Machine builders want to bolt a ready-made six-axis collaborative robot arm into their own cells, to feed presses, lathes and packing lines. Their supplier of automation parts will sell it. Operators work beside the arm without a fence, so it must be safe to touch. It must also hold its pose whenever the supply is cut.

The arm stands on a swing-out bracket, and the bracket's top plate is delivered with it. The builder's control box feeds it through one cable with 48 V DC, limited to 25 A, and a two-wire serial bus. A small vacuum tool for light parts comes fitted, with an air line that follows the arm.

The maker is a machining and assembly shop. It has room for only a few permanent moulds, and it assembles by hand at benches.

| Need | Target or limit |
|---|---|
| Volume | 1,500 a year |
| Payload | 10 kg, centred at the tool face, in any pose |
| Reach | 1,300 mm, shoulder axis to last wrist axis |
| Speed | 120°/s at base and shoulder, 180°/s elsewhere |
| Range | one full turn each way at base and wrists; elbow 150° each way from straight |
| Repeatability | ±0.1 mm |
| Supply cut at standstill | each joint held within 1.5° |
| Power | 350 W in a usual cycle |
| Mass | 33 kg with tool, without bracket plate |
| Foot and plate | within 225 mm square, cable exit apart |
| Mounting | four M8 on a 170 mm circle, two 8 mm dowels 132 mm apart |
| Tool face | ISO 9409-1-50-4-M6 |
| Tool socket | M8, eight pins, 24 V at 0.6 A |
| Vacuum tool | parts to 0.3 kg at 0.8 bar of vacuum |
| Protection | IP54 |
| Safety | ISO 10218-1 |

---

**What a stretched arm asks of its joints**

The worst pose is level and straight, with the wrist turned so that the tool face lies 1,332 mm from the shoulder axis. The payload then gives 10 × 9.81 × 1.332 = 131 N m. I estimate 14.2 kg of arm beyond the shoulder joint, centred 0.87 m out, which adds about 121 N m. The shoulder must hold 252 N m. The same sum gives about 113 N m at the elbow and 18 N m at the first wrist axis.

**Three joint sizes for six axes**

One joint size everywhere would need one housing die. But a shoulder-sized joint weighs about 7 kg against 2 kg for a wrist. Three of them 1.2 m out would add about 180 N m to the shoulder. Six different joints would need six dies. I choose three sizes: large for base and shoulder, medium for the elbow, small for the three wrists. Each is a T, with its output at one end for one link and a side port for the other, so one shape builds the whole chain. The distances are 612 + 572.3 + 115.7 = 1,300 mm.

**Gear and motor round a hollow centre**

A planetary gear with one arcminute of play would let the tool move 0.39 mm, so I take strain wave units with built-in crossed roller bearings. The circular spline drives the output, at 101 to 1. Frameless 48 V motors sit behind them. At 80% efficiency they give:

- large: 3.4 × 101 × 0.8 = 275 N m lasting, gear 281
- medium: 125 N m, gear 140
- small: 34 N m, gear 51

On these estimates all exceed the holding loads, the shoulder by 9%. Control limits of 330, 150 and 56 N m stay below the gears' repeated peaks of 433, 204 and 70. An 18-bit encoder reads each output directly. One count is 0.03 mm at 1,300 mm.

**Holding when the 48 V goes**

A plain friction brake on the motor would hold without slack, but its coil must pull off the whole clamping force. I use a three-spoked wheel on the rotor hub and a spring-loaded pin that rises into its path. The solenoid then works against less than 1 N of spring and weight. The price is movement before the catch: 120° of motor, or 1.2° at the joint.

The pin stops the wheel dead, so the wheel sits between two dry linings and slips. In the large joint a 245 N disc spring gives 2 × 0.35 × 245 × 0.02075 = 3.6 N m, or about 360 N m at the output. The others slip at about 187 and 59 N m. At rest, with a friction of 0.38, the elbow reaches 203 N m against its gear's 204. Each hub is therefore run in and its shim chosen.

Six coils at a full 12 W would take 72 W of the 350, so they are held by pulses once pulled in.

**Bolting together joints that are full inside**

The gear blocks access from within, and outside flanges would catch sleeves. Each seam therefore has a gap just wide enough for an open spanner: 7 mm in the large size, for a head and washer of 5.6 mm. The screws are started in the tapped face, pass through keyholes in the flange, and the parts twist 9° home. Ten M6 at 8 kN on a 66 mm radius hold 10 × 8,000 × 0.15 × 0.066 = 790 N m by friction. The smaller seams hold 398 and 92 N m, so each holds more than the slip torque of its own joint size. The weak one lies between upper tube and elbow. With the upper arm upright and the loaded forearm out level, a slipping base brake can twist it with over 300 N m. Twisted back 9°, this seam would let the forearm drop, and with stainless M4 it would hold only 270 N m. All medium seams therefore have M4 of class 10.9, so that none is mixed up at the bench: 10 × 5,200 × 0.15 × 0.051 = 398 N m, above the base brake's 390 at rest. That is close, and the friction is assumed; if it is lower, the seam leans on its alignment screw as well. So whether the seam stays put and its cast threads bear the load must be tried before release, with the base brake slipping at its strongest. A stretched rubber ring covers the gap, over a PTFE slide ring where the seam turns.

**Housings, caps and tubes at this volume**

Milling a large housing would start from an 11 kg block and end with 4 mm walls. The steel cores of a high-pressure die can't form the hollow, because it widens behind the port's tapped ring. Gravity die casting in A356, with two sand cores, suits 9,000 housings a year from three dies. The ribs, posts and motor sleeve inside have 1° of draft, and the main bores are cast with 1.5 mm of stock. The elbow's counterpart is a fourth casting.

The cap's rim slants. On the port side it must clear the port's top; opposite, it drops below the drive board and opens the board to the hand. The caps are moulded in ABS and sit on foam gaskets.

The links are 6061 tubes, 108 and 85 mm across with 3.2 mm walls, and turned ends are glued and pinned in. With 10 kg at full stretch their bending lowers the tool by about 0.41 + 0.16 = 0.57 mm. That repeats, so it costs accuracy and not repeatability. Cast links would need two more large moulds.

**Wires inside, hose outside**

Slip rings would pass supply and bus without limit, but one turn each way doesn't need them. Loose fine-stranded wires run through a hollow axle in each joint and round a loop under the cap. Only the elbow has no loop; there they twist between the drive board and a tie in the counterpart. A full turn twists 300 mm of wire at the base, 1,200° a metre, and 170 mm in the last wrist, 2,120° a metre. I estimate that the wires bear 1,710 and 2,990.

Two pairs of supply wires run as far as the elbow, so 25 A is 12.5 A a contact, against 13 A allowed. That needs an even split, so the plugs' heating must be tried. One fused pair goes on from the elbow.

A wrist axle has an 8 mm bore, too small for wires and a 6 mm hose. The hose therefore runs outside, in four open clamps and two glued holders, with slack at the joints.

**Building it and opening it again**

Each joint is built alone on the bench: stator, hub, gear, output, brake, then a doweled plate with the encoders, and the drive board. The arm then goes together from the base upward, with wires fed through as each seam closes. For service the cap comes off first, then the board, and in the elbow the heat block too. A brass nut on the axle frees the encoder ring and bearing, and after that the encoder plate can be lifted out.

**Check against the brief**

- Volume: the processes suit 1,500 a year; bench labour isn't costed. Four casting dies, three cap moulds and small moulds for the rubber rings are needed, and the maker must say whether it has room for them.
- Payload: not yet shown. The shoulder needs 252 N m against 275, but mass and efficiency are estimates, so the arm must be weighed and the motor's heat tried at full stretch. The base's roller bearing takes about the same moment as tilt, which is still to be checked against its rating. At full stretch 78 N m is left for lifting acceleration, so the arm starts slowly there.
- Reach: met, 1,300 mm.
- Speed: met for each joint alone: the motors keep their torque to 2,020 and 3,030 rpm, or 120 and 180°/s. Shoulder and elbow together, fully loaded, would draw over 1,100 W, and moves are planned within 960 W.
- Range: the joints meet it, with 360° each way, and 166° against 150° at the elbow. Twist life is to be tested: if the loops took no share, the wires at base, shoulder and wrists would pass their limits.
- Repeatability: to be tested.
- Supply cut: missed in the worst pose. The pin catches within 1.2°, but the stretched and loaded shoulder gains up to 252 × 0.0207 = 5.2 J on the way. Only 360 − 252 = 108 N m is left to stop it, so the wheel can slip for about 2.8° more, less what friction in the gear takes. The loaded elbow also slips on, and by the same sum the first wrist reaches 1.7° and the second 1.4°, so near 1.5° that only a test can settle it. Base and last wrist bear no weight and keep within 1.2°. The wheel's spokes see an estimated 1,140 MPa when caught at top speed, to be tested. Before release, shoulder, elbow and first wrist must get the plain friction brake after all, with the same slip torques, and how far each joint sinks must be measured. Its coil will take more of the 350 W, and its room in the housing has to be worked out. The model still has the pin catch in these three joints.
- Power: to be tested.
- Mass: met, 29.2 kg with the tool against 33, before the friction brakes.
- Foot and plate: met, 203.2 mm square against 225. The joint to the bracket below is left to the builder.
- Mounting and tool face: met, with four M8 on 170 mm and dowels 132 mm apart, and four M6 on 50 mm in a 63 mm spigot. The base has one round locating hole and one slot, so the dowels' spacing may vary.
- Tool socket: fitted; its output is to be tested.
- Vacuum tool: met at rest by the cup's rating, 11 N against a weight of 2.9 N; fast moves and parts held sideways are to be tested. The hose bends to an estimated 14 mm radius with the last two wrists both at their far ends, and may kink. Its slack must be laid wider before release; until then programs shouldn't cycle there. The builder's own hose must take the base's turns.
- IP54 and ISO 10218-1: to be tested. Contact is sensed from motor currents, and a second processor must agree before a joint moves. Safe touch isn't shown: the force on a trapped hand, and the run-on when the supply fails in motion, must be measured.

One more weak spot is gear life. The large gear is rated at 178 N m for 10,000 hours, so work that stays stretched at full load will shorten it. The buyer must be asked for the usual loads, and the life worked out from them.

design.py (build123d, millimetres) builds the pieces and their assembly, and ends with product, the parts list, where each made piece names the folder of its shop programs. Its other words: bodies: what moves as one, the first standing still; joins: how the copies of a body hold; joints: a tree, each at 0 in the pose drawn; stops: copies that meet at the end of a range; couples: gears, screws, belts and cables; followers: pushed along until they touch; springs: their two ends; order: each copy with the way it comes from, and how far; show: about six seconds of the product at work; stands: false if it is held, hung or bolted down; mounted: what a wall, door or bench holds; edge: stands at a table's edge; yearly: how many are made in a year; spec: the ratings, loads, sizes and flows of such a product; drives: what moves each axis; tools: tool points with their payload; harnesses: wires and cables with their ends, holds and runs, cut to length. Part 1 of 3:

FILE: design.py
"""Six-axis collaborative arm, 10 kg at 1300 mm: six T-shaped joints in three sizes, two tubes, a base and a tool flange."""
import functools
import math
from collections import defaultdict

from build123d import *


# ---------------------------------------------------------------- axes and pose
SHOULDER_HEIGHT = 127.3
UPPER_ARM = 612
FOREARM = 572.3
ELBOW_STEP = 127.8  # between the centre lines of the two tubes
TOOL_OFFSET = 92.2  # axis 5 to the tool face
UPPER_ARM_RISE = 62  # degrees above level
FOREARM_FALL = 66  # degrees below level
BASE_TURN = 290  # where the base's alignment screw points
TOOL_TURN = 90
FULL_TURN = 360  # every joint module turns this far each way from its zero
ELBOW_FOLD = 166  # from straight: the module has its full turns too, but here wrist 1 meets the shoulder
READINGS = {"base": -200, "shoulder": -UPPER_ARM_RISE, "elbow": UPPER_ARM_RISE + FOREARM_FALL,
            "wrist 1": -90 - FOREARM_FALL, "wrist 2": -90, "wrist 3": -TOOL_TURN}
RATIO = 101  # flexspline held, circular spline driven
EFFICIENCY = 0.8

# ---------------------------------------------------------------- the three joint sizes
# A joint's z runs from its output seam to its cap; its side port looks along +x.
JOINT_SIZES = dict(
    name=("Large", "Medium", "Small"),
    r=(75, 58, 45),  # barrel and port
    cross=(89.3, 67.8, 61.7),  # output seam to the port's axis
    port=(86.7, 66, 54),  # joint axis to the port's face
    blend=(10, 7, 8),  # between barrel and port
    rim_low=(125, 93, 79),  # slanted rim, opposite the port
    rim_high=(172, 131, 111.5),  # slanted rim, over the port
    top=(178, 136, 117),  # crown of the cap
    cap_lean=(4, 5, 4),  # the cap's tall side leans in by this
    posts=((30, 90, 150, 210, 270, 330), (45, 135, 225, 315), (60, 180, 300)),  # cap screws
    post_r=(65, 49, 36),
    lip=(4, 3.5, 3),  # keyholed rim of a flange
    gap=(7, 5, 4),  # spanner gap under the flat ring
    band_t=(3.2, 2.5, 2),  # of the rubber rings
    wall=(4, 3.5, 3.5),
    land=(10.5, 7, 8),  # tapped ring behind a seam face
    pilot_r=(57.5, 44.5, 32.5),
    seam_m=(6, 4, 3),
    seam_r=(66, 51, 38.5),
    seam_side=(5, 5, 4),  # seam screws on each side
    seam_screw=(16, 12, 10),
    keyhole_d=(12.5, 9, 7),
    gear=(32, 25, 17),  # frame size of the hat-type strain wave unit
    gear_r=(71, 55, 40),
    gear_z=(11, 9, 6),  # face of the circular spline
    gear_long=(42, 34, 26.5),
    gear_m=(5, 4, 3),
    gear_screw_r=(66, 51, 37),
    gear_screw_turn=(15, 0, 15),  # clear of the pillars
    gear_screw=(35, 30, 25),
    spline_r=(55, 42.5, 30),
    spline_h=(14, 10, 6.5),
    race_r=(58, 45, 32),  # crossed rollers
    brim=(3.6, 3.3, 3),  # flexspline's flange
    output_screw_r=(50, 38.5, 27),
    output_screws=(12, 12, 8),
    output_screw=(35, 25, 20),
    journal=(30, 25, 17),  # motor shaft
    shaft_bore=(21, 19, 14),
    axle_d=(19.05, 17.46, 12.7),  # drawn tube
    axle_seat=(17, 15, 10),
    axle_bore=(14, 12, 8),
    guide_flats=(22.225, 19.05, 12.7),  # hexagon bar
    web=(9, 8.5, 6.5),  # wall between gear and motor
    stator_d=(85, 70, 50),
    stator_bore=(63, 51, 35),
    stack=(33, 23, 14),
    winding=(5.5, 5, 4),  # each end winding
    winding_rim=(2.2, 2, 1.6),
    rotor_bore=(51, 40, 26),
    hub_land=(12, 10, 8),  # pressed length, behind a sliding pilot: about 7.5, 5 and 3 kN
    star_seat=(35, 30, 22),
    lining_d=(48, 43, 31),  # the star wheel's ring, and the dry lining on each side of it
    clutch_d=(46, 42, 29),  # disc springs of 245, 145 and 63 N: at a friction of 0.35 the wheel slips at 3.6, 1.9 and 0.6 N m
    clutch_t=(0.76, 0.61, 0.38),
    clutch_cone=(0.7, 0.7, 0.5),  # free
    clutch_press=(0.4, 0.4, 0.25),  # they are drawn free: half of this into the thrust ring, half into the shim
    shim_d=(45, 42, 30),  # DIN 988
    spoke=(10, 10, 7.5),  # wide at the root; caught at top speed it springs, at 950, 1140 and 950 MPa, and the pin gets 1.5 kN at most
    pin_bush=(16, 16, None),  # length of the hardened bush that guides the pin
    pin_boss=(15, 15, 11),
    boss_on=(0, 12, 0),  # where the wall is near, the boss runs on into it
    pin_r=(51, 43, 32.5),  # brake pin from the axis
    plate_z=(121.5, 97.5, 73),
    dowel_post=(90, 45, 60),  # the pillars this far to each side of the port carry the plate's dowels
    head_r=(22, 19, 15),  # inner face of both read heads
    disc_lines=(2048, 1800, 1500),  # of the motor encoder: 12 to the millimetre under the optical head
    board_trim=(0, 1.2, 0),  # taken off the board where the cap leans in
    post=(25, 10, 15),  # standoff between board and cap
    peak=(330, 150, 56),  # N m at the output, the controller's limit
    speed=(120, 180, 180),
    gear_torques=((178, 281, 433), (87, 140, 204), (31, 51, 70)),  # high-torque series: for 10,000 h at 2000 rpm, lasting, repeated peak
    motor_torque=(3.4, 1.55, 0.42),  # lasting, up to the joint's top speed
    motor_amps=(19, 13, 4.4),  # at that torque
    motor_wire=("AWG14", "AWG16", "AWG20"),
    terminal_back=(23, 20, 18),  # from the board's edge, so that the motor's leads can bend
    cans=(4, 3, 1),  # hybrid polymer capacitors, 3 A of ripple each, for 0.6 x the motor's current
    sink_at=((36, 23.3), (23, 21.7), None),  # middle of a heavy bridge: toward the motor's leads, and across
    pairs=((2, 2), (2, 1), (1, 1)),  # of supply wires at J1 and at J2
    grommet_bore=(8, 3, 5),  # the elbow's grips its wires; the others let them turn
    loop_post=(90, None, 300),  # the cap standoff that the wires are tied to, after a free loop under the cap
    loop_at=((61.4, 3.3, 15.5), None, (32.9, 2.5, 10)),  # that tie: out, aside, and over the board's underside
    passes_on=(20, 8.7, 5.9),  # amps to the next board, at most
    fuse=(None, 10, 6.3),  # amps, slow, where the wires that go on are thinner than those that come in
)

# Standard parts
PITCH = {2: 0.4, 2.5: 0.45, 3: 0.5, 4: 0.7, 5: 0.8, 6: 1, 8: 1.25}
CLEARANCE = {2: 2.4, 2.5: 2.9, 3: 3.4, 4: 4.5, 5: 5.5, 6: 6.6}
CAP_HEAD = {2: (3.8, 1.5), 2.5: (4.5, 2), 3: (5.5, 2.5), 4: (7, 3), 5: (8.5, 4), 6: (10, 5), 8: (13, 6)}  # ISO 4762: head, key
HEX_HEAD = {3: (5.5, 2, 6, 0.5), 4: (7, 2.8, 8, 0.8), 6: (10, 4, 11, 1.6)}  # flats, height, captive washer and its thickness
BEARING = {10: (19, 5, 12.9), 15: (24, 5, 17.9), 17: (26, 5, 19.9), 25: (37, 7, 28.8), 30: (42, 7, 33.8)}  # outside, width, inner ring
CIRCLIP = {22: (1.2, 21, 2.8, 4.2), 30: (1.5, 28.6, 3.5, 5), 35: (1.5, 33, 3.9, 5.6)}  # DIN 471: thickness, groove, back, lug
BALL_TRACK = 0.4  # depth
STANDOFF_FLATS = 5.5

# Fits, on the radius
SLIP = 0.025
PRESS = 0.02
SEAT = 0.005  # ball bearings (k5, M7) and dowels
FLOATING = 0.01  # a ring that slides in its seat (H7) or on it (g6)
BALL_PLAY = 0.04
PILOT_PLAY = 0.07
LEAD_IN = 0.5
EDGE = 0.3
CAST_STOCK = 1.5
CAST_FILLET = 3
ROOT_FILLET = 1.4
SHOULDER_FILLET = 0.5
CORE_DRAFT = 1  # degrees

# Alike in all joints
NECK_TAPER = 1  # the port narrows toward the barrel, so that the blend fades out at the sides
OVERRUN = 20  # skin and core run on past the machined faces
PILOT = 5  # depth of a seam's spigot
KEYHOLE_TWIST = 9  # degrees
ALIGN_M, ALIGN_LONG, ALIGN_DEPTH, ALIGN_BITE = 3, 10, 3.2, 2.5  # alignment screw: below the face, into the spigot's notch
NOTCH_WIDE = 3.1
RING_STEP, RING_SEAT = 1.5, 1  # depth and width of the steps that carry the rings
SLIDE_RING = 0.5  # thickness
RING_STRETCH = 0.02  # rubber rings are moulded this much under size, and drawn so: nearly half their thickness lies in what they grip
GEAR_SCREWS = 12
PILLAR_D, RIB = 9, 5
AIR_GAP, MAGNET_OVER, STATOR_LEDGE = 0.6, 2, 0.6
BRAKE_AT, LEADS_AT, MOTOR_HEAD_AT, OUTPUT_HEAD_AT = 115, 245, 150, 210  # degrees from the port
STAR_T, STAR_TEETH, STAR_CLEAR, TOOTH_TIP, TOOTH_NECK, TOOTH_HIGH, SPOKE_BLEND = 1.52, 3, 1.5, 1.6, 3.7, 1.5, 8
LINING_T, THRUST_T, SHIM_T, HUB_FLAT, RING_PLAY = 1, 0.76, 0.3, 0.8, 0.15
WAVE_HIGH, WAVE_WIDE, WAVE_SHEET, WAVE_PRESS = 1, 2, 0.3, 0.15  # wave washer of the front bearing, drawn a little into its ring
KEEPERS, KEEPER_M, KEEPER_LONG, KEEPER_WASHER, KEEPER_OVER = (60, 180, 300), 3, 6, (9, 0.8), 1.3  # screws that keep the rear bearing in
PIN_D, PIN_SHANK, PIN_HEAD_D, PIN_HEAD, PIN_STROKE, PIN_BUSH_D = 6, 18, 9, 3, 3.5, 10
PIN_PLAY = 0.04  # lets the air under the pin pass
SPRING_D, SPRING_WIRE, SPRING_COILS, SPRING_FITTED, SPRING_FREE = 4.5, 0.3, 12, 6, 15.5  # 0.56 N with the pin up, 0.88 N with it down
SOLENOID_D, SOLENOID_LONG, SOLENOID_M, SOLENOID_PITCH, SOLENOID_NOSE, ROD_D = 13, 18, 8, 1, 5, 2
PLATE_T, PLATE_ARM, TIE_POST, TIE_FLATS, TIE_ARM, TIE_EDGE = 6.35, 8, 10, 8, 14, 3
PLATE_DOWEL_D, PLATE_DOWEL_LONG, PLATE_DOWEL_DEEP, PLATE_DOWEL_ASIDE, DOWEL_BOSS = 3, 8, 5, 5.5, 7.5
GUARD_T, GUARD_BEND, GUARD_TAB, GUARD_WIDE, GUARD_DROP, GUARD_NECK, GUARD_CORNER = 0.76, 0.8, 7, 40, 24, 7, 3
SINK_LONG, SINK_WIDE, SINK_HIGH, SINK_SEAT, SINK_SCREWS = 28, 25.4, 9.525, 6, ((-5, 5), (5, -5))
SINK_PAD = 2  # the transistors press a quarter of it away
DISC_BELOW, DISC_T = 3, 1  # motor encoder disc under the plate
HEAD_LONG, HEAD_SCREW_Y, HEAD_EAR, HEAD_HIGH, HEAD_NOSE = 10, 6, 3, 5.5, 5
MAGNET_RING_H, AXLE_FLOAT = 4, 0.4
GUIDE_HIGH, GUIDE_ROOM, GUIDE_GRIP, GUIDE_PITCH = 5.8, 4.7, 3.5, 0.5
BOARD_POST, BOARD_STUD, POST_STUD, BOARD_T, BOARD_HOLE = 12, 12, 6, 1.6, 14
GROMMET_D, GROMMET_LIP = 16, 1
MOUTH_WALL, MOUTH_LONG, MOUTH_LIP, MOUTH_ROUND = 0.7, 8, 2, 3  # bush in the axle's front end
CAP_WALL, CAP_EDGE, CAP_TILT, CAP_SKIRT, CAP_BEAD, CAP_PLAY = 2.2, 7, 2, 3, 2.3, 0.3
CAP_RECESS, CAP_BOSS, CAP_FLOOR = 6.8, 10.2, 2.2
GASKET_T, GASKET_WIDE, RIM_DROP, CAP_LEDGE = 3, 3.2, 1.3, 0.8  # closed-cell foam, squeezed by a third between rim and ledge


class Size:
    """One column of JOINT_SIZES, and the heights that follow from it."""

    def __init__(self, column):
        for key, values in JOINT_SIZES.items():
            setattr(self, key, values[column])
        self.rated = int(min(self.motor_torque * RATIO * EFFICIENCY, self.gear_torques[1]))
        self.inner = self.r - self.wall
        self.nose = self.lip + self.gap
        self.pitch_r = self.gear * 1.27
        self.race_z = self.gear_z + self.spline_h
        self.seat = self.gear_z + self.gear_long
        self.floor = self.seat + self.web
        self.stack_z = self.floor + 1 + self.winding
        self.deck = self.stack_z + self.stack
        self.star_z = self.deck + self.winding + 1.5
        self.star_tip = self.pin_r - ROD_D / 2 - 0.8
        self.clutch_z = self.star_z + STAR_T + LINING_T
        self.shim_z = self.clutch_z + THRUST_T + self.clutch_t + self.clutch_cone - self.clutch_press
        self.clip_z = self.shim_z + SHIM_T
        self.pin_z = self.star_z - PIN_HEAD - 1  # under the head, brake released
        self.pin_floor = self.pin_z - PIN_SHANK - SPRING_FITTED
        self.disc_z = self.plate_z - DISC_BELOW
        self.plate_top = self.plate_z + PLATE_T
        self.board_z = self.plate_top + BOARD_POST
        self.board_r = self.post_r + 4
        self.post_top = self.board_z + BOARD_T + self.post
        self.skirt_z = self.cross + self.r + 0.5
        self.tie_r = self.post_r - 6
        self.terminal_r = self.board_r - self.terminal_back
        self.seam_angles = [side * 180 * k / (self.seam_side + 1) for side in (1, -1) for k in range(1, self.seam_side + 1)]


SIZES = LARGE, MEDIUM, SMALL = Size(0), Size(1), Size(2)

# Elbow counterpart: a medium housing cut short at its front, with no drive in it
COUNTERPART_FACE = 2 * MEDIUM.cross - ELBOW_STEP
COUNTERPART_POST = 50

# Tubes, and their bonded ends as (joint size, tube radius, radius of the spanner groove, length of the flare)
UPPER_R, FORE_R, TUBE_WALL, SOCKET_WALL, PLUG_LONG, COLLAR = 54, 42.5, 3.2, 2.8, 30, 2.5
TUBE_PIN_D, TUBE_PIN_LONG, TUBE_PIN_AT = 4, 6, {UPPER_R: 0, FORE_R: 180}  # a solid pin, pressed into the wet glue, clocks each end, conducts and shuts its hole
TUBE_ENDS = {
    "Shoulder tube end": (LARGE, UPPER_R, 54, 18),
    "Elbow tube end": (MEDIUM, UPPER_R, 43, 9),
    "Counterpart tube end": (MEDIUM, FORE_R, 42.5, 16),
    "Wrist tube end": (SMALL, FORE_R, 32, 4),
}

# Base: four M8 on a 170 circle, a locating hole and a slot in line with it
BASE_HIGH = SHOULDER_HEIGHT - LARGE.cross
BASE_FLOOR = 5
EARTH_LEDGE_R, EARTH_R, EARTH_AT, EARTH_Z = 44, 50, (110, 250), 10.5  # one screw for the earth wire, one for the screen
EARTH_M, EARTH_LONG, EARTH_LUG, EARTH_WASHER = 4, 8, 1, 0.5
FOOT_R, FOOT_HOLE, LUG_R, LUG_HIGH, LUG_BLEND = 85, 8.5, 10, 15, 16
LOCATING_R, LOCATING_AT, LOCATING_D, LOCATING_SLOT, LOCATING_DEEP, DOWEL_LONG = 66, (90, 270), 8, 10, 8.5, 16
BRACKET_WIDE, BRACKET_T, BRACKET_CORNER, BRACKET_EDGE = 203.2, 15.875, 3, 0.5  # of the cell's bracket only the top plate is drawn, cut from flat bar
GLAND_M, GLAND_PITCH, GLAND_Z, GLAND_FACE, GLAND_SPOT, GLAND_HIGH, ARM_CABLE_D = 16, 1.5, 18, 73.5, 24, 95, 10

# Tool flange: ISO 9409-1-50-4-M6
FLANGE_HIGH = TOOL_OFFSET - SMALL.cross
ISO_SPIGOT_D, ISO_SPIGOT, ISO_RECESS_D, ISO_RECESS, ISO_R, ISO_M, ISO_THREAD, ISO_PIN_D = 63, 6.5, 31.5, 6, 25, 6, 8.5, 6
FLANGE_ROOM = 19
SOCKET_M, SOCKET_PITCH, SOCKET_Z, SOCKET_FACE, SOCKET_SPOT, SOCKET_THREAD = 8, 0.5, -13.5, 43, 14, 5
TOOL_BOARD_R, TOOL_BOARD_SCREW_R, TOOL_BOARD_SCREWS, TOOL_BOARD_LIFT = 31.5, 27.5, (30, 150, 270), 1.5
TOOL_TIE_X, TOOL_TIE_Y, TOOL_TIE_HOLE = 10, 3.2, 3

# Suction tool and its hose
TOOL_HIGH, TOOL_SLOT, TOOL_SLOT_DEEP, TOOL_SCREW_SEAT, TOOL_PILOT = 28, 29, 10, 9, 3
TOOL_DUCT_Z, TOOL_PORT_M, TOOL_PORT_FACE, TOOL_PORT_SPOT = 9, 5, 30.5, 15
TOOL_DOWEL_LONG, TOOL_DOWEL_OUT = 12, 5
CUP_STEM, CUP_HIGH = 12, 15
HOSE_D = 6
HOSE_EYE, EYE_WALL, EYE_THROAT, EYE_LEAD_IN = 5.8, 2.2, 4.6, 25  # the hose snaps in from the side, and is gripped
CLAMP_WIDE, CLAMP_RING, CLAMP_EAR, CLAMP_EAR_T, CLAMP_SLIT, CLAMP_SCREW, CLAMP_EYE_AT = 12, 5, 17, 8, 1, 11.5, 26
CLAMP_THINNER = 1  # the drilled ear, so that the screw goes two diameters into the tapped one
UPPER_CLAMPS, FORE_CLAMPS = (88, 313), (62, 336)  # from the tube's first seam
UPPER_HOSE_AT, FORE_HOSE_AT = 85, -68  # degrees round the tube
HOLDER_T, HOLDER_GRIP = 2.5, 9.5  # foot and eye of a glued hose holder
HOLDERS = {  # radius of what it sits on, diameter of its foot, slant of the hose
    "Base hose holder": (LARGE.r, 20, 15),
    "Wrist hose holder": (SMALL.r, 14, 120),
}
BASE_HOLDER_AT, BASE_HOLDER_Z, WRIST_HOLDER_AT = -15, 98, 120  # on the base joint's barrel, and under the neck of wrist 2
SUPPLY_AT, SUPPLY_R, SUPPLY_Z = 25, 84, 82  # behind the base joint; the hose hangs free from here to the cell's vacuum supply
HOSE_RUN = {  # each hold in turn: the free length that leads to it, and where the fitter lays the slack
    "barrel": (60,),
    "upper 1": (740, (45, -75, 94), (0, -86, 90), (-90, -85, 80), (-165, -45, 80), (-195, 30, 120), (-160, 100, 170), (-60, 155, 235)),  # for the shoulder
    "upper 2": (226,),
    "forearm 1": (790, (125, 155, 735), (135, 125, 810), (210, 90, 850), (290, 60, 815), (345, 40, 740)),  # over the elbow
    "forearm 2": (275,),
    "neck": (540, (515, 50, 270), (520, 120, 230), (520, 210, 205), (520, 240, 150), (520, 220, 95), (540, 165, 85)),  # for wrist 1, round the back of wrist 2
    "tool": (620, (575, 60, 115), (580, 0, 95), (575, -85, 50), (600, -75, 0), (630, 35, 15)),  # for wrists 2 and 3, out in front
}

UP = (Align.CENTER, Align.CENTER, Align.MIN)
DOWN = (Align.CENTER, Align.CENTER, Align.MAX)
OUTWARD = (Align.MIN, Align.CENTER)
FLIP = Rot(180, 0, 0)


# ---------------------------------------------------------------- shared features
def polar(radius, degrees):
    return radius * math.cos(math.radians(degrees)), radius * math.sin(math.radians(degrees))


def turn(degrees):
    return Rot(0, 0, degrees)


def around(radius, angles, z=0):
    return [turn(a) * Pos(radius, 0, z) for a in angles]


def evenly(count, start=0):
    return [start + 360 * k / count for k in range(count)]


def radial(radius, degrees, z):
    """A place on a barrel, its z looking outward."""
    return turn(degrees) * Location(Plane((radius, 0, z), x_dir=(0, 0, 1), z_dir=(1, 0, 0)))


def half_section(*corners):
    """Corners (r, z), or (r, z, chamfer), of a piece that is revolved about z."""
    with BuildSketch(Plane.XZ) as half:
        Polygon(*[c[:2] for c in corners], align=None)
        for r, z, size in (c for c in corners if len(c) == 3):
            chamfer(half.vertices().sort_by_distance((r, z, 0))[0], size)
    return half.sketch


def ring_section(inner, outer, low, high, edge=None):
    broken = (edge,) if edge else ()
    return half_section((inner, low, *broken), (outer, low, *broken), (outer, high, *broken), (inner, high, *broken))


def bore(diameter, depth):
    Cylinder(diameter / 2, depth, align=DOWN, mode=Mode.SUBTRACT)


def round_shoulder(builder, z):
    """Rounds the inside corner of a turned piece's shoulder at this height."""
    circles = builder.edges().filter_by(GeomType.CIRCLE).filter_by_position(Axis.Z, z - 0.01, z + 0.01)
    fillet(circles.sort_by(SortBy.RADIUS)[0], SHOULDER_FILLET)


def drill_depth(m, thread):
    return thread + 1.7 * PITCH[m]


def tapped(m, thread):
    bore(m, thread)
    bore(m - PITCH[m], drill_depth(m, thread))


def reamed(diameter, depth):
    bore(diameter, depth)
    bore(round(diameter - 0.2, 1), depth + 1)


def bearing_seat(bore_d):
    """Diameter and depth of the seat for a ball bearing's outer ring."""
    return BEARING[bore_d][0] - 2 * SEAT, BEARING[bore_d][1]


def seam_thread(s):
    return s.seam_screw - s.lip + 0.5


def web_thread(s, m):
    return s.web + 2 * PITCH[m]


def gear_screw_places(s, z):
    return [p * FLIP for p in around(s.gear_screw_r, evenly(GEAR_SCREWS, s.gear_screw_turn), z)]


def keeper_places(s):
    return [p * FLIP for p in around((BEARING[s.journal][0] + KEEPER_WASHER[0]) / 2 - KEEPER_OVER, KEEPERS, s.seat)]


def align_relief(s):
    """Depth of the plain mouth in which the alignment screw is sunk."""
    return s.r - s.pilot_r - (ALIGN_LONG - ALIGN_BITE)


def seam_socket(s, face):
    """The tapped side of a seam: pilot bore, a row of threads on each side, and the alignment screw's hole."""
    with Locations(face):
        bore(2 * s.pilot_r, s.land + 0.5)
        Cone(s.pilot_r - 1, s.pilot_r + LEAD_IN, 1 + LEAD_IN, align=DOWN, mode=Mode.SUBTRACT)
        with Locations(*around(s.seam_r, s.seam_angles)):
            tapped(s.seam_m, seam_thread(s))
        with Locations(radial(s.r + 3, 0, -ALIGN_DEPTH)):
            bore(CLEARANCE[ALIGN_M], 3 + align_relief(s))
            bore(ALIGN_M, s.r - s.pilot_r + 4)


def seam_keyholes(s):
    """The flanged side of a seam: keyholes through the lip, and the notch that the alignment screw enters."""
    with BuildSketch() as keyholes:
        for a in s.seam_angles:
            with BuildLine(mode=Mode.PRIVATE):
                way = CenterArc((0, 0), s.seam_r, a, KEYHOLE_TWIST)
            SlotArc(way, CLEARANCE[s.seam_m])
            with Locations(polar(s.seam_r, a + KEYHOLE_TWIST)):
                Circle(s.keyhole_d / 2)
    extrude(keyholes.sketch, s.lip, mode=Mode.SUBTRACT)
    with BuildSketch(Plane.XY.offset(-PILOT)) as notch:
        with Locations((s.pilot_r, 0)):
            SlotCenterToCenter(2 * ALIGN_BITE, NOTCH_WIDE)
    extrude(notch.sketch, PILOT - 1, mode=Mode.SUBTRACT)


def spigot_corners(s):
    return (s.pilot_r - PILOT_PLAY, -PILOT, LEAD_IN), (s.pilot_r - PILOT_PLAY, 0)


def port_face(s):
    return radial(s.port, 0, s.cross)


def rim_plane(s, lift=0):
    rise = s.rim_high - s.rim_low
    return Plane((0, 0, s.rim_low + rise / 2 + lift), x_dir=(2 * s.r, 0, rise), z_dir=(-rise, 0, 2 * s.r))


def oval(far, near):
    """A slanted section that is round seen along the axis, from the point (x, z) far to the point near."""
    (x0, z0), (x1, z1) = far, near
    with BuildSketch(Plane(((x0 + x1) / 2, 0, (z0 + z1) / 2), x_dir=(x1 - x0, 0, z1 - z0), z_dir=(z0 - z1, 0, x1 - x0))) as section:
        Ellipse(math.dist(far, near) / 2, (x1 - x0) / 2)
    return section.sketch


def rim_oval(s, radius, lift):
    middle, rise = (s.rim_low + s.rim_high) / 2 + lift, (s.rim_high - s.rim_low) / 2 * radius / s.r
    return oval((-radius, middle - rise), (radius, middle + rise))


# ---------------------------------------------------------------- housings
@functools.cache
def housing_skin(s):
    """Barrel and port, blended into a T."""
    long = s.port + OVERRUN
    with BuildPart() as skin:
        with Locations((0, 0, -OVERRUN)):
            Cylinder(s.r, s.rim_high + 2 * OVERRUN, align=UP, rotation=(0, 0, 180))
        with Locations(radial(0, 0, s.cross)):
            Cone(s.r - NECK_TAPER, s.r + NECK_TAPER * OVERRUN / s.port, long, align=UP)
        fillet(skin.edges().filter_by(GeomType.BSPLINE), s.blend)
    return skin.part


def port_room(s):
    """The hollow of the port, behind its tapped ring."""
    with BuildPart() as room:
        with BuildSketch(Plane(radial(0, 0, s.cross))) as pocket:
            Circle(s.inner - 1.5 * NECK_TAPER)
            Rectangle(1.6 * s.pilot_r, 2 * s.r, mode=Mode.INTERSECT)
            fillet(pocket.vertices(), 2 * CAST_FILLET)
        extrude(amount=s.port - s.land)
        fillet(room.faces().sort_by(Axis.X)[-1].edges(), CAST_FILLET)
        with Locations(radial(0, 0, s.cross)):
            Cylinder(s.pilot_r - CAST_STOCK, s.port + OVERRUN, align=UP)
    return room.part


def beside_posts(s, aside, z=0):
    """A place beside each of the two doweled posts, away from the port."""
    return [turn(side * s.dowel_post) * Pos(s.post_r, side * aside, z) for side in (1, -1)]


def plate_dowels(s, z=0):
    return beside_posts(s, PLATE_DOWEL_ASIDE, z)


def pillars(s, low, top, doweled=True):
    """Bosses up the wall, each with a machined pad; two are wider, for a dowel."""
    with BuildPart() as bosses:
        with BuildSketch(Plane.XY.offset(top - 1)):
            with Locations(*around(s.post_r - PILLAR_D / 2, s.posts)):
                RectangleRounded(s.inner + 2.5 - s.post_r + PILLAR_D / 2, PILLAR_D, 2, align=OUTWARD)
            if doweled:
                with Locations(*[p * Pos(-DOWEL_BOSS / 2, 0) for p in plate_dowels(s)]):
                    RectangleRounded(s.inner + 2 - s.post_r + DOWEL_BOSS / 2, DOWEL_BOSS, 2, align=OUTWARD)
        extrude(amount=top - 1 - low, dir=(0, 0, -1), taper=-CORE_DRAFT)
        with Locations(*around(s.post_r, s.posts, top - 1)):
            Cylinder(PILLAR_D / 2 - 1, 2, align=UP)
    return bosses.part


def stator_sleeve(s):
    """Sleeve, brake boss and ribs, drafted so that the core box lets go of them."""
    high, outer, inner = s.deck - s.floor, s.stator_d / 2 + s.wall, s.stator_d / 2 - CAST_STOCK
    spread = high * math.tan(math.radians(CORE_DRAFT))
    with BuildPart() as sleeve:
        with Locations((0, 0, s.floor)):
            Cone(outer + spread, outer, high, align=UP)
        with BuildSketch(Plane.XY.offset(s.deck)):
            with Locations(*around(inner, (*s.posts, BRAKE_AT))):
                Rectangle(s.inner + 1 - inner, RIB, align=OUTWARD)
        extrude(amount=high, dir=(0, 0, -1), taper=-CORE_DRAFT)
        with BuildSketch(Plane.XY.offset(s.deck)):
            with Locations(turn(BRAKE_AT) * Pos((s.pin_r + s.boss_on) / 2, 0)):
                SlotCenterToCenter(s.pin_r + s.boss_on, s.pin_boss)
        extrude(amount=high, dir=(0, 0, -1), taper=-CORE_DRAFT)
        with Locations((0, 0, s.floor)):
            Cone(inner - spread, inner, high, align=UP, mode=Mode.SUBTRACT)
    return sleeve.part


@functools.cache
def housing_room(s):
    """All that the two sand cores leave hollow: the gear room, and the motor room with the port."""
    with BuildPart() as pockets:
        with Locations((0, 0, s.floor)):
            Cylinder(s.inner, s.deck - s.floor, align=UP)
        add(stator_sleeve(s), mode=Mode.SUBTRACT)
        add(pillars(s, s.floor, s.plate_z), mode=Mode.SUBTRACT)
        fillet(pockets.edges().group_by(Axis.Z)[0], ROOT_FILLET)
    with BuildPart() as room:
        add(port_room(s))
        Cylinder(s.r, s.floor, align=UP, mode=Mode.SUBTRACT)  # the gear's drum runs on through the port
        with BuildSketch(Plane.XZ) as half:
            hole, gear, end = BEARING[s.journal][0] / 2 - CAST_STOCK, s.gear_r - CAST_STOCK, s.rim_high + OVERRUN
            Polygon((0, -OVERRUN), (gear, -OVERRUN), (gear, s.seat - CAST_STOCK), (hole, s.seat - CAST_STOCK), (hole, s.deck),
                    (s.inner, s.deck), (s.inner, end), (0, end), align=None)
            fillet(half.vertices().sort_by_distance((gear, s.seat - CAST_STOCK, 0))[0], CAST_FILLET)
        revolve(axis=Axis.Z)
        add(stator_sleeve(s), mode=Mode.SUBTRACT)
        add(pockets.part)
        with Locations((0, 0, s.deck)):  # lead-in for the stator
            Cone(s.stator_d / 2 - 2, s.stator_d / 2 + 1, 3, align=DOWN)
        add(pillars(s, s.floor, s.plate_z), mode=Mode.SUBTRACT)
    return room.part


@functools.cache
def counterpart_room():
    s, floor = MEDIUM, COUNTERPART_FACE + MEDIUM.land
    with BuildPart() as room:
        with Locations((0, 0, floor)):
            Cylinder(s.inner, s.rim_high + OVERRUN - floor, align=UP)
        fillet(room.faces().sort_by(Axis.Z)[0].edges(), 1.2)
        add(port_room(s))
        with Locations((0, 0, floor)):
            Cylinder(s.pilot_r - CAST_STOCK, floor + OVERRUN, align=DOWN)
        add(pillars(s, floor, s.post_top - COUNTERPART_POST, doweled=False), mode=Mode.SUBTRACT)
    return room.part


def machined_shell(s, room, front, pad):
    """The casting with its three openings faced, the port's seam cut and the pillars tapped."""
    with BuildPart() as shell:
        add(housing_skin(s))
        split(bisect_by=Plane.XY.offset(front))
        split(bisect_by=rim_plane(s, -RIM_DROP), keep=Keep.BOTTOM)
        split(bisect_by=Plane.YZ.offset(s.port), keep=Keep.BOTTOM)
        add(room, mode=Mode.SUBTRACT)
        revolve(ring_section(s.r + 0.1, s.port, s.skirt_z, s.top), Axis.Z, mode=Mode.SUBTRACT)  # the blend is cut back for the cap's skirt
        seam_socket(s, port_face(s))
        with Locations(*around(s.post_r, s.posts, pad)):
            Cylinder(PILLAR_D / 2, 2, align=UP, mode=Mode.SUBTRACT)
            tapped(3, POST_STUD + 1)
    return shell.part


def bush_z(s):
    return s.pin_z - SHOULDER_FILLET - s.pin_bush


def pin_seat(s):
    """Diameter and depth of the reamed hole for the brake pin, or for its bush, and the diameter of the spring's pocket below."""
    if s.pin_bush:
        return PIN_BUSH_D - PRESS, s.deck - bush_z(s), PIN_D + 0.2
    return PIN_D, s.deck - s.pin_floor - 1, PIN_D - 0.2


def make_housing(s):
    outside, width = bearing_seat(s.journal)
    guide, deep, pocket = pin_seat(s)
    with BuildPart() as housing:
        add(machined_shell(s, housing_room(s), s.nose, s.plate_z))
        seats = half_section((0, s.nose), (s.gear_r + SLIP + EDGE, s.nose), (s.gear_r + SLIP, s.nose + EDGE), (s.gear_r + SLIP, s.seat),
                             (outside / 2 + LEAD_IN, s.seat), (outside / 2, s.seat + LEAD_IN), (outside / 2, s.seat + width), (0, s.seat + width))
        revolve(seats, Axis.Z, mode=Mode.SUBTRACT)
        revolve(ring_section(s.r - RING_STEP, s.r + 6, s.nose, s.nose + RING_SEAT), Axis.Z, mode=Mode.SUBTRACT)
        with Locations((0, 0, s.deck)):
            bore(s.stator_d + 2 * SLIP, s.stack)
            bore(s.stator_d - 2 * STATOR_LEDGE, s.deck - s.floor)  # round the end winding
            Cylinder(s.star_tip + STAR_CLEAR, s.plate_z - s.deck, align=UP, mode=Mode.SUBTRACT)  # skims the pillars where they stand near the teeth
        for m, places in ((s.gear_m, gear_screw_places(s, s.seat)), (KEEPER_M, keeper_places(s))):
            with Locations(*places):
                tapped(m, web_thread(s, m))
        with Locations((*polar(s.pin_r, BRAKE_AT), s.deck)):
            reamed(guide, deep)
            bore(pocket, s.deck - s.pin_floor)
            Cone(guide / 2 - 1, guide / 2 + EDGE, 1 + EDGE, align=DOWN, mode=Mode.SUBTRACT)
        with Locations(*plate_dowels(s, s.plate_z)):
            reamed(PLATE_DOWEL_D - 2 * SEAT, PLATE_DOWEL_DEEP)
            Cone(PLATE_DOWEL_D / 2 - 1, PLATE_DOWEL_D / 2 + 1 + EDGE, 2 + EDGE, align=DOWN, mode=Mode.SUBTRACT)
    return housing.part


def make_elbow_counterpart():
    with BuildPart() as counterpart:
        add(machined_shell(MEDIUM, counterpart_room(), COUNTERPART_FACE, MEDIUM.post_top - COUNTERPART_POST))
        seam_socket(MEDIUM, COUNTERPART_SEAM)
    return counterpart.part


COUNTERPART_SEAM = Pos(0, 0, COUNTERPART_FACE) * Rot(0, 180, 0)


# ---------------------------------------------------------------- caps, gaskets and rings
def cap_dome(s, inset):
    """The wedge over the slanted rim, inset from its outside."""
    fall = s.r * math.tan(math.radians(CAP_TILT))
    with BuildPart() as dome:
        crown = oval((s.cap_lean + inset - s.r, s.top - fall - inset), (s.r - 0.5 - inset, s.top + fall - inset))
        loft([rim_oval(s, s.r + 0.6 - inset, 1 - CAP_SKIRT - inset), crown], ruled=True)
        fillet(dome.faces().filter_by(GeomType.PLANE).sort_by(Axis.Z)[-1].edges(), CAP_EDGE - inset)
    return dome.part


@functools.cache
def cap_outside(s):
    bead = ((CAP_BEAD, -CAP_SKIRT), (CAP_BEAD - 0.1, 1), (CAP_BEAD - 0.8, 2.4), (-1, 3.6))  # beyond the barrel, over the rim
    with BuildPart() as cap:
        add(cap_dome(s, 0))
        loft([rim_oval(s, s.r + out, lift) for out, lift in bead], ruled=True)
        with Locations(*around(s.post_r, s.posts, s.post_top + CAP_FLOOR)):
            Cone(CAP_RECESS / 2, CAP_RECESS / 2 + 0.4, 15, align=UP, mode=Mode.SUBTRACT)
            bore(CLEARANCE[3], CAP_FLOOR)
    return cap.part


@functools.cache
def cap_room(s):
    with BuildPart() as ribs:  # tie the screw bosses to the wall
        with BuildSketch(Plane.XY.offset(s.post_top + 0.5)):
            with Locations(*around(s.post_r + 3, s.posts)):
                Rectangle(10, 5, align=OUTWARD)
        extrude(amount=15, taper=-1.5)
        split(bisect_by=rim_plane(s, CAP_LEDGE + 0.3))
    with BuildPart() as room:
        add(cap_dome(s, CAP_WALL))
        loft([rim_oval(s, s.r + CAP_PLAY + 0.15, -CAP_SKIRT - 3), rim_oval(s, s.r + CAP_PLAY, CAP_LEDGE)], ruled=True)
        with Locations(*around(s.post_r, s.posts, s.post_top)):
            Cone(CAP_BOSS / 2, CAP_BOSS / 2 + 0.4, 15, align=UP, mode=Mode.SUBTRACT)
        add(ribs.part, mode=Mode.SUBTRACT)
    return room.part


def make_cap(s):
    with BuildPart() as cap:
        add(cap_outside(s))
        add(cap_room(s), mode=Mode.SUBTRACT)
    return cap.part


def gasket_stretch(s):
    return math.hypot(1, (s.rim_high - s.rim_low) / (2 * s.r))


def make_cap_gasket(s):
    with BuildPart() as gasket:
        with BuildSketch():
            outer, inner = s.r - 0.2, s.r - 0.2 - GASKET_WIDE
            Ellipse(outer * gasket_stretch(s), outer)
            Ellipse(inner * gasket_stretch(s), inner, mode=Mode.SUBTRACT)
        extrude(amount=GASKET_T)
    return gasket.part


def slide_ring_sizes(s):
    """Inner radius, width, and the angle of the split."""
    return s.r - RING_STEP + 0.1, s.gap + 2 * RING_SEAT - 0.4, 2


def make_slide_ring(s):
    inner, wide, split_angle = slide_ring_sizes(s)
    with BuildPart() as ring:
        revolve(ring_section(inner, inner + SLIDE_RING, 0, wide), Axis.Z, 360 - split_angle)
    return ring.part


def band_seat(s):
    return slide_ring_sizes(s)[0] + SLIDE_RING


def band(s, wide):
    inner = round(band_seat(s) * (1 - RING_STRETCH), 1)
    outer = inner + s.band_t
    with BuildPart() as ring:
        revolve(half_section((inner, 0), (outer, 0, EDGE), (outer, wide, EDGE), (inner, wide)), Axis.Z)
    return ring.part


def make_flat_ring(s):
    return band(s, slide_ring_sizes(s)[1])


def make_tube_ring(s):
    return band(s, s.nose + RING_SEAT - 0.2)


# ---------------------------------------------------------------- made pieces of a drive
def wave_z(s):
    """Floor of the front bearing's seat. That bearing floats on a wave washer; the rear one holds the shaft both ways."""
    return s.gear_z - BEARING[s.journal][1] - WAVE_HIGH


def make_output_flange(s):
    outside, floor, collar = BEARING[s.journal][0] / 2 + FLOATING, wave_z(s), s.gear_z + 2
    with BuildPart() as flange:
        revolve(half_section(
            (s.axle_seat / 2, -PILOT, EDGE), *spigot_corners(s), (s.r, 0, EDGE), (s.r, s.lip - RING_SEAT), (s.r - RING_STEP, s.lip - RING_SEAT),
            (s.r - RING_STEP, s.lip), (s.pilot_r, s.lip), (s.pilot_r, collar, EDGE), (s.spline_r + SLIP, collar, LEAD_IN), (s.spline_r + SLIP, s.gear_z),
            (outside, s.gear_z, LEAD_IN), (outside, floor), (s.axle_seat / 2, floor, LEAD_IN)), Axis.Z)
        seam_keyholes(s)
        with Locations(*[p * FLIP for p in around(s.output_screw_r, output_angles(s), -PILOT)]):
            bore(CAP_HEAD[s.gear_m][0] + 0.5, s.gear_m + EDGE)
            bore(CLEARANCE[s.gear_m], PILOT + s.gear_z)
    return flange.part


def output_angles(s):
    return evenly(s.output_screws, 180 / s.output_screws)


def make_axle(s):
    """Bearing and encoder ring slide onto its rear end, which is threaded for the wire guide."""
    front, rear, end = wave_z(s), s.plate_top - BEARING[s.axle_seat][1], s.plate_top + MAGNET_RING_H + GUIDE_GRIP - EDGE
    seat, inner = s.axle_seat / 2, s.axle_bore / 2
    with BuildPart() as axle:
        revolve(half_section((inner, -PILOT, EDGE), (seat + PRESS, -PILOT, EDGE), (seat + PRESS, front), (s.axle_d / 2, front), (s.axle_d / 2, rear),
                             (seat - FLOATING, rear), (seat - FLOATING, end, EDGE), (inner, end, EDGE)), Axis.Z)
        round_shoulder(axle, front)
    return axle.part


def hub_bore(s):
    """A little under the journal, so that the rear bearing slips over the hub's seat."""
    return s.journal - 0.5


def shaft_seats(s):
    """(diameter, from, to): front journal, wave generator, rear journal, rotor hub."""
    width = BEARING[s.journal][1]
    return ((s.journal + 2 * SEAT, s.gear_z - width, s.gear_z), (s.journal + 2 + 2 * PRESS, s.gear_z, s.race_z + 5),
            (s.journal + 2 * SEAT, s.seat, s.seat + width - 0.5), (hub_bore(s) + 2 * PRESS, s.seat + width - 0.5, s.seat + width + s.hub_land))


def make_motor_shaft(s):
    (d1, start, z1), (d2, _, z2), (d3, z3, z4), (d4, _, z5) = shaft_seats(s)
    collar, inner, pilot = BEARING[s.journal][2] / 2 - 0.1, s.shaft_bore / 2, hub_bore(s) / 2 - PILOT_PLAY
    with BuildPart() as shaft:
        revolve(half_section((inner, start, EDGE), (d1 / 2, start, LEAD_IN), (d1 / 2, z1), (d2 / 2, z1, 0.2), (d2 / 2, z2), (d2 / 2 + 1, z2),
                             (d2 / 2 + 1, z3 - 2), (collar, z3 - 1), (collar, z3), (d3 / 2, z3),
                             (d3 / 2, z4 - EDGE), (d4 / 2, z4), (d4 / 2, z5), (pilot, z5 + 1), (pilot, s.deck, LEAD_IN), (inner, s.deck, EDGE)), Axis.Z)
    return shaft.part


def flats_z(s):
    """The hub's flats run on below the thrust ring, so that it can follow the linings' wear."""
    return s.clutch_z - LINING_T / 2


def make_rotor_hub(s):
    _, width, ring = BEARING[s.journal]
    thick, groove, _, _ = CIRCLIP[s.star_seat]
    inner, seat, collar, star = hub_bore(s) / 2, s.rotor_bore / 2 - PRESS, s.rotor_bore / 2 + 2.5, s.star_seat / 2
    start, shoulder, clip_top, end = s.seat + width, s.star_z - LINING_T, s.clip_z + thick, s.disc_z + DISC_T + 0.5
    with BuildPart() as hub:
        revolve(half_section(
            (inner, start, EDGE), (ring / 2 - 0.1, start), (ring / 2 - 0.1, s.floor + 2), (seat, s.floor + 2, LEAD_IN), (seat, s.deck + MAGNET_OVER),
            (collar, s.deck + MAGNET_OVER), (collar, shoulder, EDGE), (star, shoulder), (star, s.clip_z - 0.1), (groove / 2, s.clip_z - 0.1),
            (groove / 2, clip_top), (star, clip_top), (star, s.disc_z, EDGE), (star - 1 - PRESS, s.disc_z), (star - 1 - PRESS, end, EDGE), (inner, end, EDGE)), Axis.Z)
        with BuildSketch(Plane.XY.offset(flats_z(s))):  # two flats drive the thrust ring
            with Locations(*around(star - HUB_FLAT, evenly(2))):
                Rectangle(2 * HUB_FLAT, s.star_seat, align=OUTWARD)
        extrude(amount=end - flats_z(s), mode=Mode.SUBTRACT)
    return hub.part


def make_star_wheel(s):
    """Light, since the pin stops it dead: 0.26, 0.36 and 0.11 J at top speed, which the tapered spoke and the ring take as a spring."""
    ring = s.lining_d / 2
    root, neck, tip = math.sqrt(ring ** 2 - (s.spoke / 2) ** 2), s.star_tip - TOOTH_HIGH, s.star_tip
    with BuildSketch() as spoke:
        with BuildLine():
            Polyline((tip, TOOTH_TIP / 2), (tip, 0), (root - 1, 0), (root - 1, s.spoke / 2 + (s.spoke - TOOTH_NECK) / 2 / (neck - root)), (neck, TOOTH_NECK / 2))
            RadiusArc((tip, TOOTH_TIP / 2), (neck, TOOTH_NECK / 2), PIN_HEAD_D / 2)  # the flank fits the pin's head
        make_face()
        mirror(about=Plane.XZ)
    with BuildPart() as wheel:
        with BuildSketch() as star:
            Circle(ring)
            with Locations(*map(turn, evenly(STAR_TEETH, 180 / STAR_TEETH))):
                add(spoke.sketch)
            fillet([v for v in star.vertices() if abs(math.hypot(v.X, v.Y) - ring) < 0.01], SPOKE_BLEND)
            Circle(s.star_seat / 2 + RING_PLAY, mode=Mode.SUBTRACT)
        extrude(amount=STAR_T)
    return wheel.part


def make_thrust_ring(s):
    """Spreads the disc spring's force over the lining. It turns with the hub, so that only the linings slip."""
    with BuildPart() as ring:
        Cylinder(s.lining_d / 2, THRUST_T, align=UP)
        with BuildSketch():
            Circle(s.star_seat / 2 + RING_PLAY)
            Rectangle(s.star_seat - 2 * HUB_FLAT + 0.2, s.lining_d, mode=Mode.INTERSECT)
        extrude(amount=THRUST_T, mode=Mode.SUBTRACT)
    return ring.part


def clutch_radii(s):
    return s.star_seat / 2 + 0.2, s.clutch_d / 2


def make_disc_spring(s):
    inner, outer = clutch_radii(s)
    with BuildPart() as spring:
        revolve(half_section((inner, s.clutch_cone), (outer, 0), (outer, s.clutch_t), (inner, s.clutch_cone + s.clutch_t)), Axis.Z)
    return spring.part


def make_brake_pin():
    """Guided by the housing alone: the solenoid's rod only pushes on its head."""
    with BuildPart() as pin:
        shank = PIN_D / 2 - PIN_PLAY
        revolve(half_section((0, -PIN_SHANK), (shank, -PIN_SHANK, EDGE), (shank, 0), (PIN_HEAD_D / 2, 0), (PIN_HEAD_D / 2, PIN_HEAD, EDGE), (0, PIN_HEAD)), Axis.Z)
        round_shoulder(pin, 0)
    return pin.part


def make_brake_spring():
    with BuildPart() as spring:
        revolve(ring_section(SPRING_D / 2 - SPRING_WIRE, SPRING_D / 2, 0, SPRING_FITTED), Axis.Z)
    return spring.part

def head_places(s, z=0):
    """Motor encoder's and output encoder's read head."""
    return around(s.head_r + HEAD_LONG / 2, (MOTOR_HEAD_AT, OUTPUT_HEAD_AT), z)


def head_screws(s, z=0):
    return [head * Pos(0, y, 0) for head in head_places(s, z) for y in (-HEAD_SCREW_Y, HEAD_SCREW_Y)]


def sink_place(s, z=0):
    return turn(LEADS_AT) * Pos(*s.sink_at, z)


def sink_screws(s, z=0):
    return [sink_place(s, z) * Pos(*at) for at in SINK_SCREWS if s.sink_at]


def plate_outline(s):
    with BuildSketch() as spider:
        hub = s.head_r + HEAD_LONG
        Circle(hub)
        with Locations(*around(s.post_r / 2, s.posts)):
            SlotCenterToCenter(s.post_r, PLATE_ARM)
        with Locations(*beside_posts(s, PLATE_DOWEL_ASIDE / 2)):
            SlotCenterToCenter(PLATE_DOWEL_ASIDE, PLATE_ARM, rotation=90)
        with Locations(*around(s.pin_r / 2, [BRAKE_AT])):
            SlotCenterToCenter(s.pin_r, SOLENOID_D + 3)
        RectangleRounded(s.tie_r + TIE_EDGE, TIE_ARM, 2, align=OUTWARD)  # carries the post that the wires from the port are tied to
        if s.sink_at:
            with Locations(sink_place(s)):
                RectangleRounded(SINK_LONG, SINK_WIDE, 2)
        fillet([v for v in spider.vertices() if abs(math.hypot(v.X, v.Y) - hub) < 0.01], 0.8)
    return spider.sketch


def plate_seat(s):
    """Diameter and depth of the seat in which the axle's bearing floats."""
    return BEARING[s.axle_seat][0] + 2 * FLOATING, BEARING[s.axle_seat][1] + AXLE_FLOAT


def make_mounting_plate(s):
    outside, width = plate_seat(s)
    with BuildPart() as plate:
        extrude(plate_outline(s), PLATE_T)
        with Locations((0, 0, PLATE_T)):
            bore(outside, width)
            bore(outside - 2, PLATE_T)
            Cone(outside / 2 - 1, outside / 2 + EDGE, 1 + EDGE, align=DOWN, mode=Mode.SUBTRACT)
            with Locations(*around(s.post_r, s.posts)):
                bore(CLEARANCE[3], PLATE_T)
            with Locations(polar(s.pin_r, BRAKE_AT)):
                bore(SOLENOID_M, PLATE_T)
            with Locations(*head_screws(s)):
                bore(2, PLATE_T)
            with Locations(head_places(s)[0]):  # the optical head's window
                bore(HEAD_NOSE + 0.5, PLATE_T)
            with Locations(Pos(s.tie_r, 0), *sink_screws(s)):
                bore(3, PLATE_T)
            with Locations(*plate_dowels(s)):  # the dowels centre the axle's bearing and the read heads
                bore(PLATE_DOWEL_D + 2 * FLOATING, PLATE_T)
    return plate.part


def sink_relief():
    """Centre, radius and height of the room that the heat block leaves for the elbow's encoder ring."""
    return tuple(-v for v in MEDIUM.sink_at), MEDIUM.head_r + 0.5, MAGNET_RING_H + 1


def make_heat_block():
    """Leads a heavy bridge's heat from the gap pad into the mounting plate, and so into the housing."""
    centre, radius, high = sink_relief()
    with BuildPart() as block:
        Box(SINK_LONG, SINK_WIDE, SINK_HIGH, align=UP)
        with Locations(centre):
            Cylinder(radius, high, align=UP, mode=Mode.SUBTRACT)
        with Locations(*[(*at, SINK_HIGH) for at in SINK_SCREWS]):
            bore(CAP_HEAD[3][0] + 0.5, SINK_HIGH - SINK_SEAT)
            bore(CLEARANCE[3], SINK_HIGH)
    return block.part


def make_wire_guard():
    """Its tab lies under the tie post, and its apron hangs between the wires and the star wheel."""
    inner, outer = TIE_EDGE + GUARD_BEND, TIE_EDGE + GUARD_BEND + GUARD_T
    with BuildPart() as guard:
        with BuildSketch(Plane.XZ) as side:
            Polygon((-GUARD_TAB, 0), (inner, 0), (inner, -GUARD_NECK), (outer, -GUARD_NECK), (outer, GUARD_T), (-GUARD_TAB, GUARD_T), align=None)
            for corner, radius in (((inner, 0, 0), GUARD_BEND), ((outer, GUARD_T, 0), GUARD_BEND + GUARD_T)):
                fillet(side.vertices().sort_by_distance(corner)[0], radius)
        extrude(amount=TIE_ARM / 2, both=True)
        with BuildSketch(Plane.YZ.offset(inner)):
            with Locations((0, -(GUARD_NECK + GUARD_DROP) / 2)):
                RectangleRounded(GUARD_WIDE, GUARD_DROP - GUARD_NECK, GUARD_CORNER)
        extrude(amount=GUARD_T)
        Hole(CLEARANCE[3] / 2)
    return guard.part


def make_wire_guide(s):
    """A cap nut with a rounded mouth. It clamps the encoder ring and the axle's bearing; with it off, the joint opens."""
    with BuildPart() as guide:
        with BuildSketch():
            RegularPolygon(s.guide_flats / 2, 6, major_radius=False)
        extrude(amount=GUIDE_HIGH)
        Hole(s.axle_bore / 2)
        with Locations(FLIP):
            bore(s.axle_seat, GUIDE_GRIP)
            bore(s.axle_seat - GUIDE_PITCH, GUIDE_ROOM)
        fillet(guide.faces().sort_by(Axis.Z)[-1].inner_wires()[0].edges(), 1)
    return guide.part


def board_notches(s):
    """(degrees, radius of the floor, width): wires from the port, solenoid, two encoder leads, motor leads."""
    return ((0, s.board_r - 15, TIE_ARM), (BRAKE_AT, s.pin_r - SOLENOID_D / 2 - 1, SOLENOID_D + 2), (MOTOR_HEAD_AT + 8, s.board_r - 7, 6),
            (OUTPUT_HEAD_AT - 8, s.board_r - 7, 6), (LEADS_AT, s.board_r - 11, 13))


def board_sockets(s):
    """Mouth (x, y) of each socket on a drive board, and the way it looks or is turned."""
    brake_at = BRAKE_AT - math.degrees(17 / s.pin_r)
    return {"J1": ((s.tie_r - 8, 12), 315), "J2": ((-8 - s.board_r / 3.8, 0), 0), "J4": (polar(s.pin_r - 2, brake_at), brake_at + 90),
            "J5": (polar(s.board_r - 13, MOTOR_HEAD_AT), MOTOR_HEAD_AT), "J6": (polar(s.board_r - 13, OUTPUT_HEAD_AT), OUTPUT_HEAD_AT)}


def make_drive_board(s):
    with BuildPart() as board:
        with BuildSketch():
            Circle(s.board_r)
            if s.board_trim:
                with Locations((s.board_trim, 0)):
                    Circle(s.board_r, mode=Mode.INTERSECT)
            Circle(BOARD_HOLE / 2, mode=Mode.SUBTRACT)
            for degrees, floor, wide in board_notches(s):
                with Locations(*around(floor, [degrees])):
                    SlotOverall(s.board_r, wide, align=OUTWARD, mode=Mode.SUBTRACT)
            with Locations(*around(s.post_r, s.posts)):
                Circle(1.6, mode=Mode.SUBTRACT)
            with Locations(*[Pos(*mouth) * turn(out) * Pos(-4.6, 0) for mouth, out in map(board_sockets(s).get, ("J1", "J2"))]):
                Circle(1.5, mode=Mode.SUBTRACT)  # pegs of the Micro-Fit headers
        extrude(amount=BOARD_T)
    return board.part


# ---------------------------------------------------------------- base, tubes, tool flange, tool
def base_outline():
    """The barrel with four lugs, each blended in on both sides."""
    to_blend, from_lug = LARGE.r + LUG_BLEND, LUG_R + LUG_BLEND
    spread = math.degrees(math.acos((to_blend ** 2 + FOOT_R ** 2 - from_lug ** 2) / (2 * to_blend * FOOT_R)))
    with BuildSketch() as foot:
        with BuildLine():
            for a in evenly(4, 45):
                lug = Vector(polar(FOOT_R, a))
                before, after = (lug + (Vector(polar(to_blend, a + side * spread)) - lug) * (LUG_R / from_lug) for side in (-1, 1))
                RadiusArc(polar(LARGE.r, a - spread), before, LUG_BLEND)
                ThreePointArc(before, polar(FOOT_R + LUG_R, a), after)
                RadiusArc(after, polar(LARGE.r, a + spread), LUG_BLEND)
                CenterArc((0, 0), LARGE.r, a + spread, 90 - 2 * spread)
        make_face()
    return foot.sketch


def make_base():
    with BuildPart() as base:
        Cylinder(LARGE.r, BASE_HIGH, align=UP)
        chamfer(base.edges().sort_by(Axis.Z)[-1], EDGE)
        extrude(base_outline(), LUG_HIGH)
        with Locations((0, 0, BASE_HIGH)):
            bore(2 * LARGE.pilot_r, BASE_HIGH - EARTH_Z)
            bore(2 * EARTH_LEDGE_R, BASE_HIGH - BASE_FLOOR)
        with Locations(*EARTHS):
            tapped(EARTH_M, EARTH_LONG - EARTH_LUG + 0.5)
        seam_socket(LARGE, Pos(0, 0, BASE_HIGH))
        with Locations(*around(FOOT_R, evenly(4, 45), LUG_HIGH)):
            bore(FOOT_HOLE, LUG_HIGH)
        hole, slot = around(LOCATING_R, LOCATING_AT)
        with Locations(hole * FLIP):
            reamed(LOCATING_D, LOCATING_DEEP)
        with BuildSketch(), Locations(slot):  # takes up the scatter of the dowels' distance
            SlotOverall(LOCATING_SLOT, LOCATING_D)
        extrude(amount=LOCATING_DEEP, mode=Mode.SUBTRACT)
        with Locations(GLAND):
            Cylinder(GLAND_SPOT / 2, 5, align=UP, mode=Mode.SUBTRACT)
            bore(GLAND_M, 9)
            bore(GLAND_M - GLAND_PITCH, 20)
    return base.part


GLAND = radial(GLAND_FACE, 180, GLAND_Z)
EARTHS = around(EARTH_R, EARTH_AT, EARTH_Z)


def make_bracket_plate():
    with BuildPart() as plate:
        with BuildSketch():
            RectangleRounded(BRACKET_WIDE, BRACKET_WIDE, BRACKET_CORNER)
        extrude(amount=-BRACKET_T)
        chamfer(plate.edges().filter_by(Plane.XY), BRACKET_EDGE)
        with Locations(*around(FOOT_R, evenly(4, 45))):
            bore(8, BRACKET_T)
        with Locations(*around(LOCATING_R, LOCATING_AT)):
            bore(LOCATING_D - 2 * SEAT, BRACKET_T)
    return plate.part


def tube_start(name):
    """From the seam to where the tube begins."""
    s, _, _, flare = TUBE_ENDS[name]
    return s.nose + RING_SEAT + COLLAR + flare


def tube_pin(tube_r, z):
    return radial(tube_r, TUBE_PIN_AT[tube_r], z)


def end_pin(name):
    return tube_pin(TUBE_ENDS[name][1], tube_start(name) + PLUG_LONG / 2)


def make_tube_end(name):
    s, tube_r, groove_r, flare = TUBE_ENDS[name]
    seat, start, plug = band_seat(s), tube_start(name), tube_r - SOCKET_WALL - 2 * SLIP
    throat, end, step = min(groove_r - 5, plug - 3.5), start + PLUG_LONG, s.r - tube_r
    with BuildPart() as flared:
        revolve(half_section(
            (throat, -PILOT, 1), *spigot_corners(s), (seat, 0, EDGE), (seat, s.lip), (groove_r, s.lip), (groove_r, s.nose), (seat, s.nose),
            (seat, s.nose + RING_SEAT), (s.r, s.nose + RING_SEAT), (s.r, start), (plug, start), (plug, end, 1), (plug - 3, end, LEAD_IN),
            (plug - 3, start + 4), (throat, s.nose + 4)), Axis.Z)
        with BuildSketch(Plane.XZ):  # the hollow flare
            with BuildLine():
                SagittaArc((s.r, start - flare), (tube_r, start), 0.17 * min(step, flare))
                Polyline((tube_r, start), (s.r + 1, start), (s.r + 1, start - flare), (s.r, start - flare))
            make_face()
        revolve(axis=Axis.Z, mode=Mode.SUBTRACT)
        seam_keyholes(s)
        with Locations(end_pin(name)):
            bore(TUBE_PIN_D - PRESS, 2 * TUBE_PIN_LONG)
    return flared.part


UPPER_SPAN = UPPER_ARM - LARGE.port - MEDIUM.port
FORE_SPAN = FOREARM - MEDIUM.port - SMALL.port


def tube(radius, long):
    socket, inner, deep = radius - SOCKET_WALL, radius - TUBE_WALL, PLUG_LONG + 1
    with BuildPart() as pipe:
        revolve(half_section((socket, 0, LEAD_IN), (radius, 0), (radius, long), (socket, long, LEAD_IN), (socket, long - deep), (inner, long - deep - 1),
                             (inner, deep + 1), (socket, deep)), Axis.Z)
        with Locations(*[tube_pin(radius, z) for z in (PLUG_LONG / 2, long - PLUG_LONG / 2)]):
            bore(TUBE_PIN_D - PRESS, TUBE_PIN_LONG)
    return pipe.part


def make_upper_tube():
    return tube(UPPER_R, UPPER_SPAN - tube_start("Shoulder tube end") - tube_start("Elbow tube end"))


def make_forearm_tube():
    return tube(FORE_R, FORE_SPAN - tube_start("Counterpart tube end") - tube_start("Wrist tube end"))


def make_tool_flange():
    """z = 0 is the seam; the ISO 9409-1-50-4-M6 face looks down."""
    s, face = SMALL, -FLANGE_HIGH
    with BuildPart() as flange:
        revolve(half_section((0, -FLANGE_ROOM), (s.pilot_r, -FLANGE_ROOM), (s.pilot_r, 0), (s.r, 0, EDGE), (s.r, face + ISO_SPIGOT, 3),
                             (ISO_SPIGOT_D / 2, face + ISO_SPIGOT), (ISO_SPIGOT_D / 2, face, LEAD_IN), (ISO_RECESS_D / 2, face, LEAD_IN),
                             (ISO_RECESS_D / 2, face + ISO_RECESS), (0, face + ISO_RECESS)), Axis.Z)
        seam_socket(s, Pos())
        with Locations(*[p * FLIP for p in around(ISO_R, evenly(4, 45), face)]):
            tapped(ISO_M, ISO_THREAD)
        with Locations(Pos(-ISO_R, 0, face) * FLIP):
            bore(ISO_PIN_D, ISO_RECESS)
            bore(ISO_PIN_D - 0.2, ISO_RECESS + 1)
        with Locations(*around(TOOL_BOARD_SCREW_R, TOOL_BOARD_SCREWS, -FLANGE_ROOM)):
            tapped(2.5, 6)
        with Locations(SOCKET):
            Cylinder(SOCKET_SPOT / 2, 5, align=UP, mode=Mode.SUBTRACT)
            bore(SOCKET_M, SOCKET_THREAD + 1)
            bore(SOCKET_M - SOCKET_PITCH, 12)
    return flange.part


SOCKET = radial(SOCKET_FACE, 180, SOCKET_Z)


def make_tool_board():
    with BuildPart() as board:
        with BuildSketch():
            Circle(TOOL_BOARD_R)
            with Locations(*around(TOOL_BOARD_SCREW_R, TOOL_BOARD_SCREWS)):
                Circle(1.35, mode=Mode.SUBTRACT)
            with Locations((TOOL_TIE_X, -TOOL_TIE_Y), (TOOL_TIE_X, TOOL_TIE_Y)):
                SlotOverall(TOOL_TIE_HOLE + 1, TOOL_TIE_HOLE, mode=Mode.SUBTRACT)
        extrude(amount=BOARD_T)
    return board.part
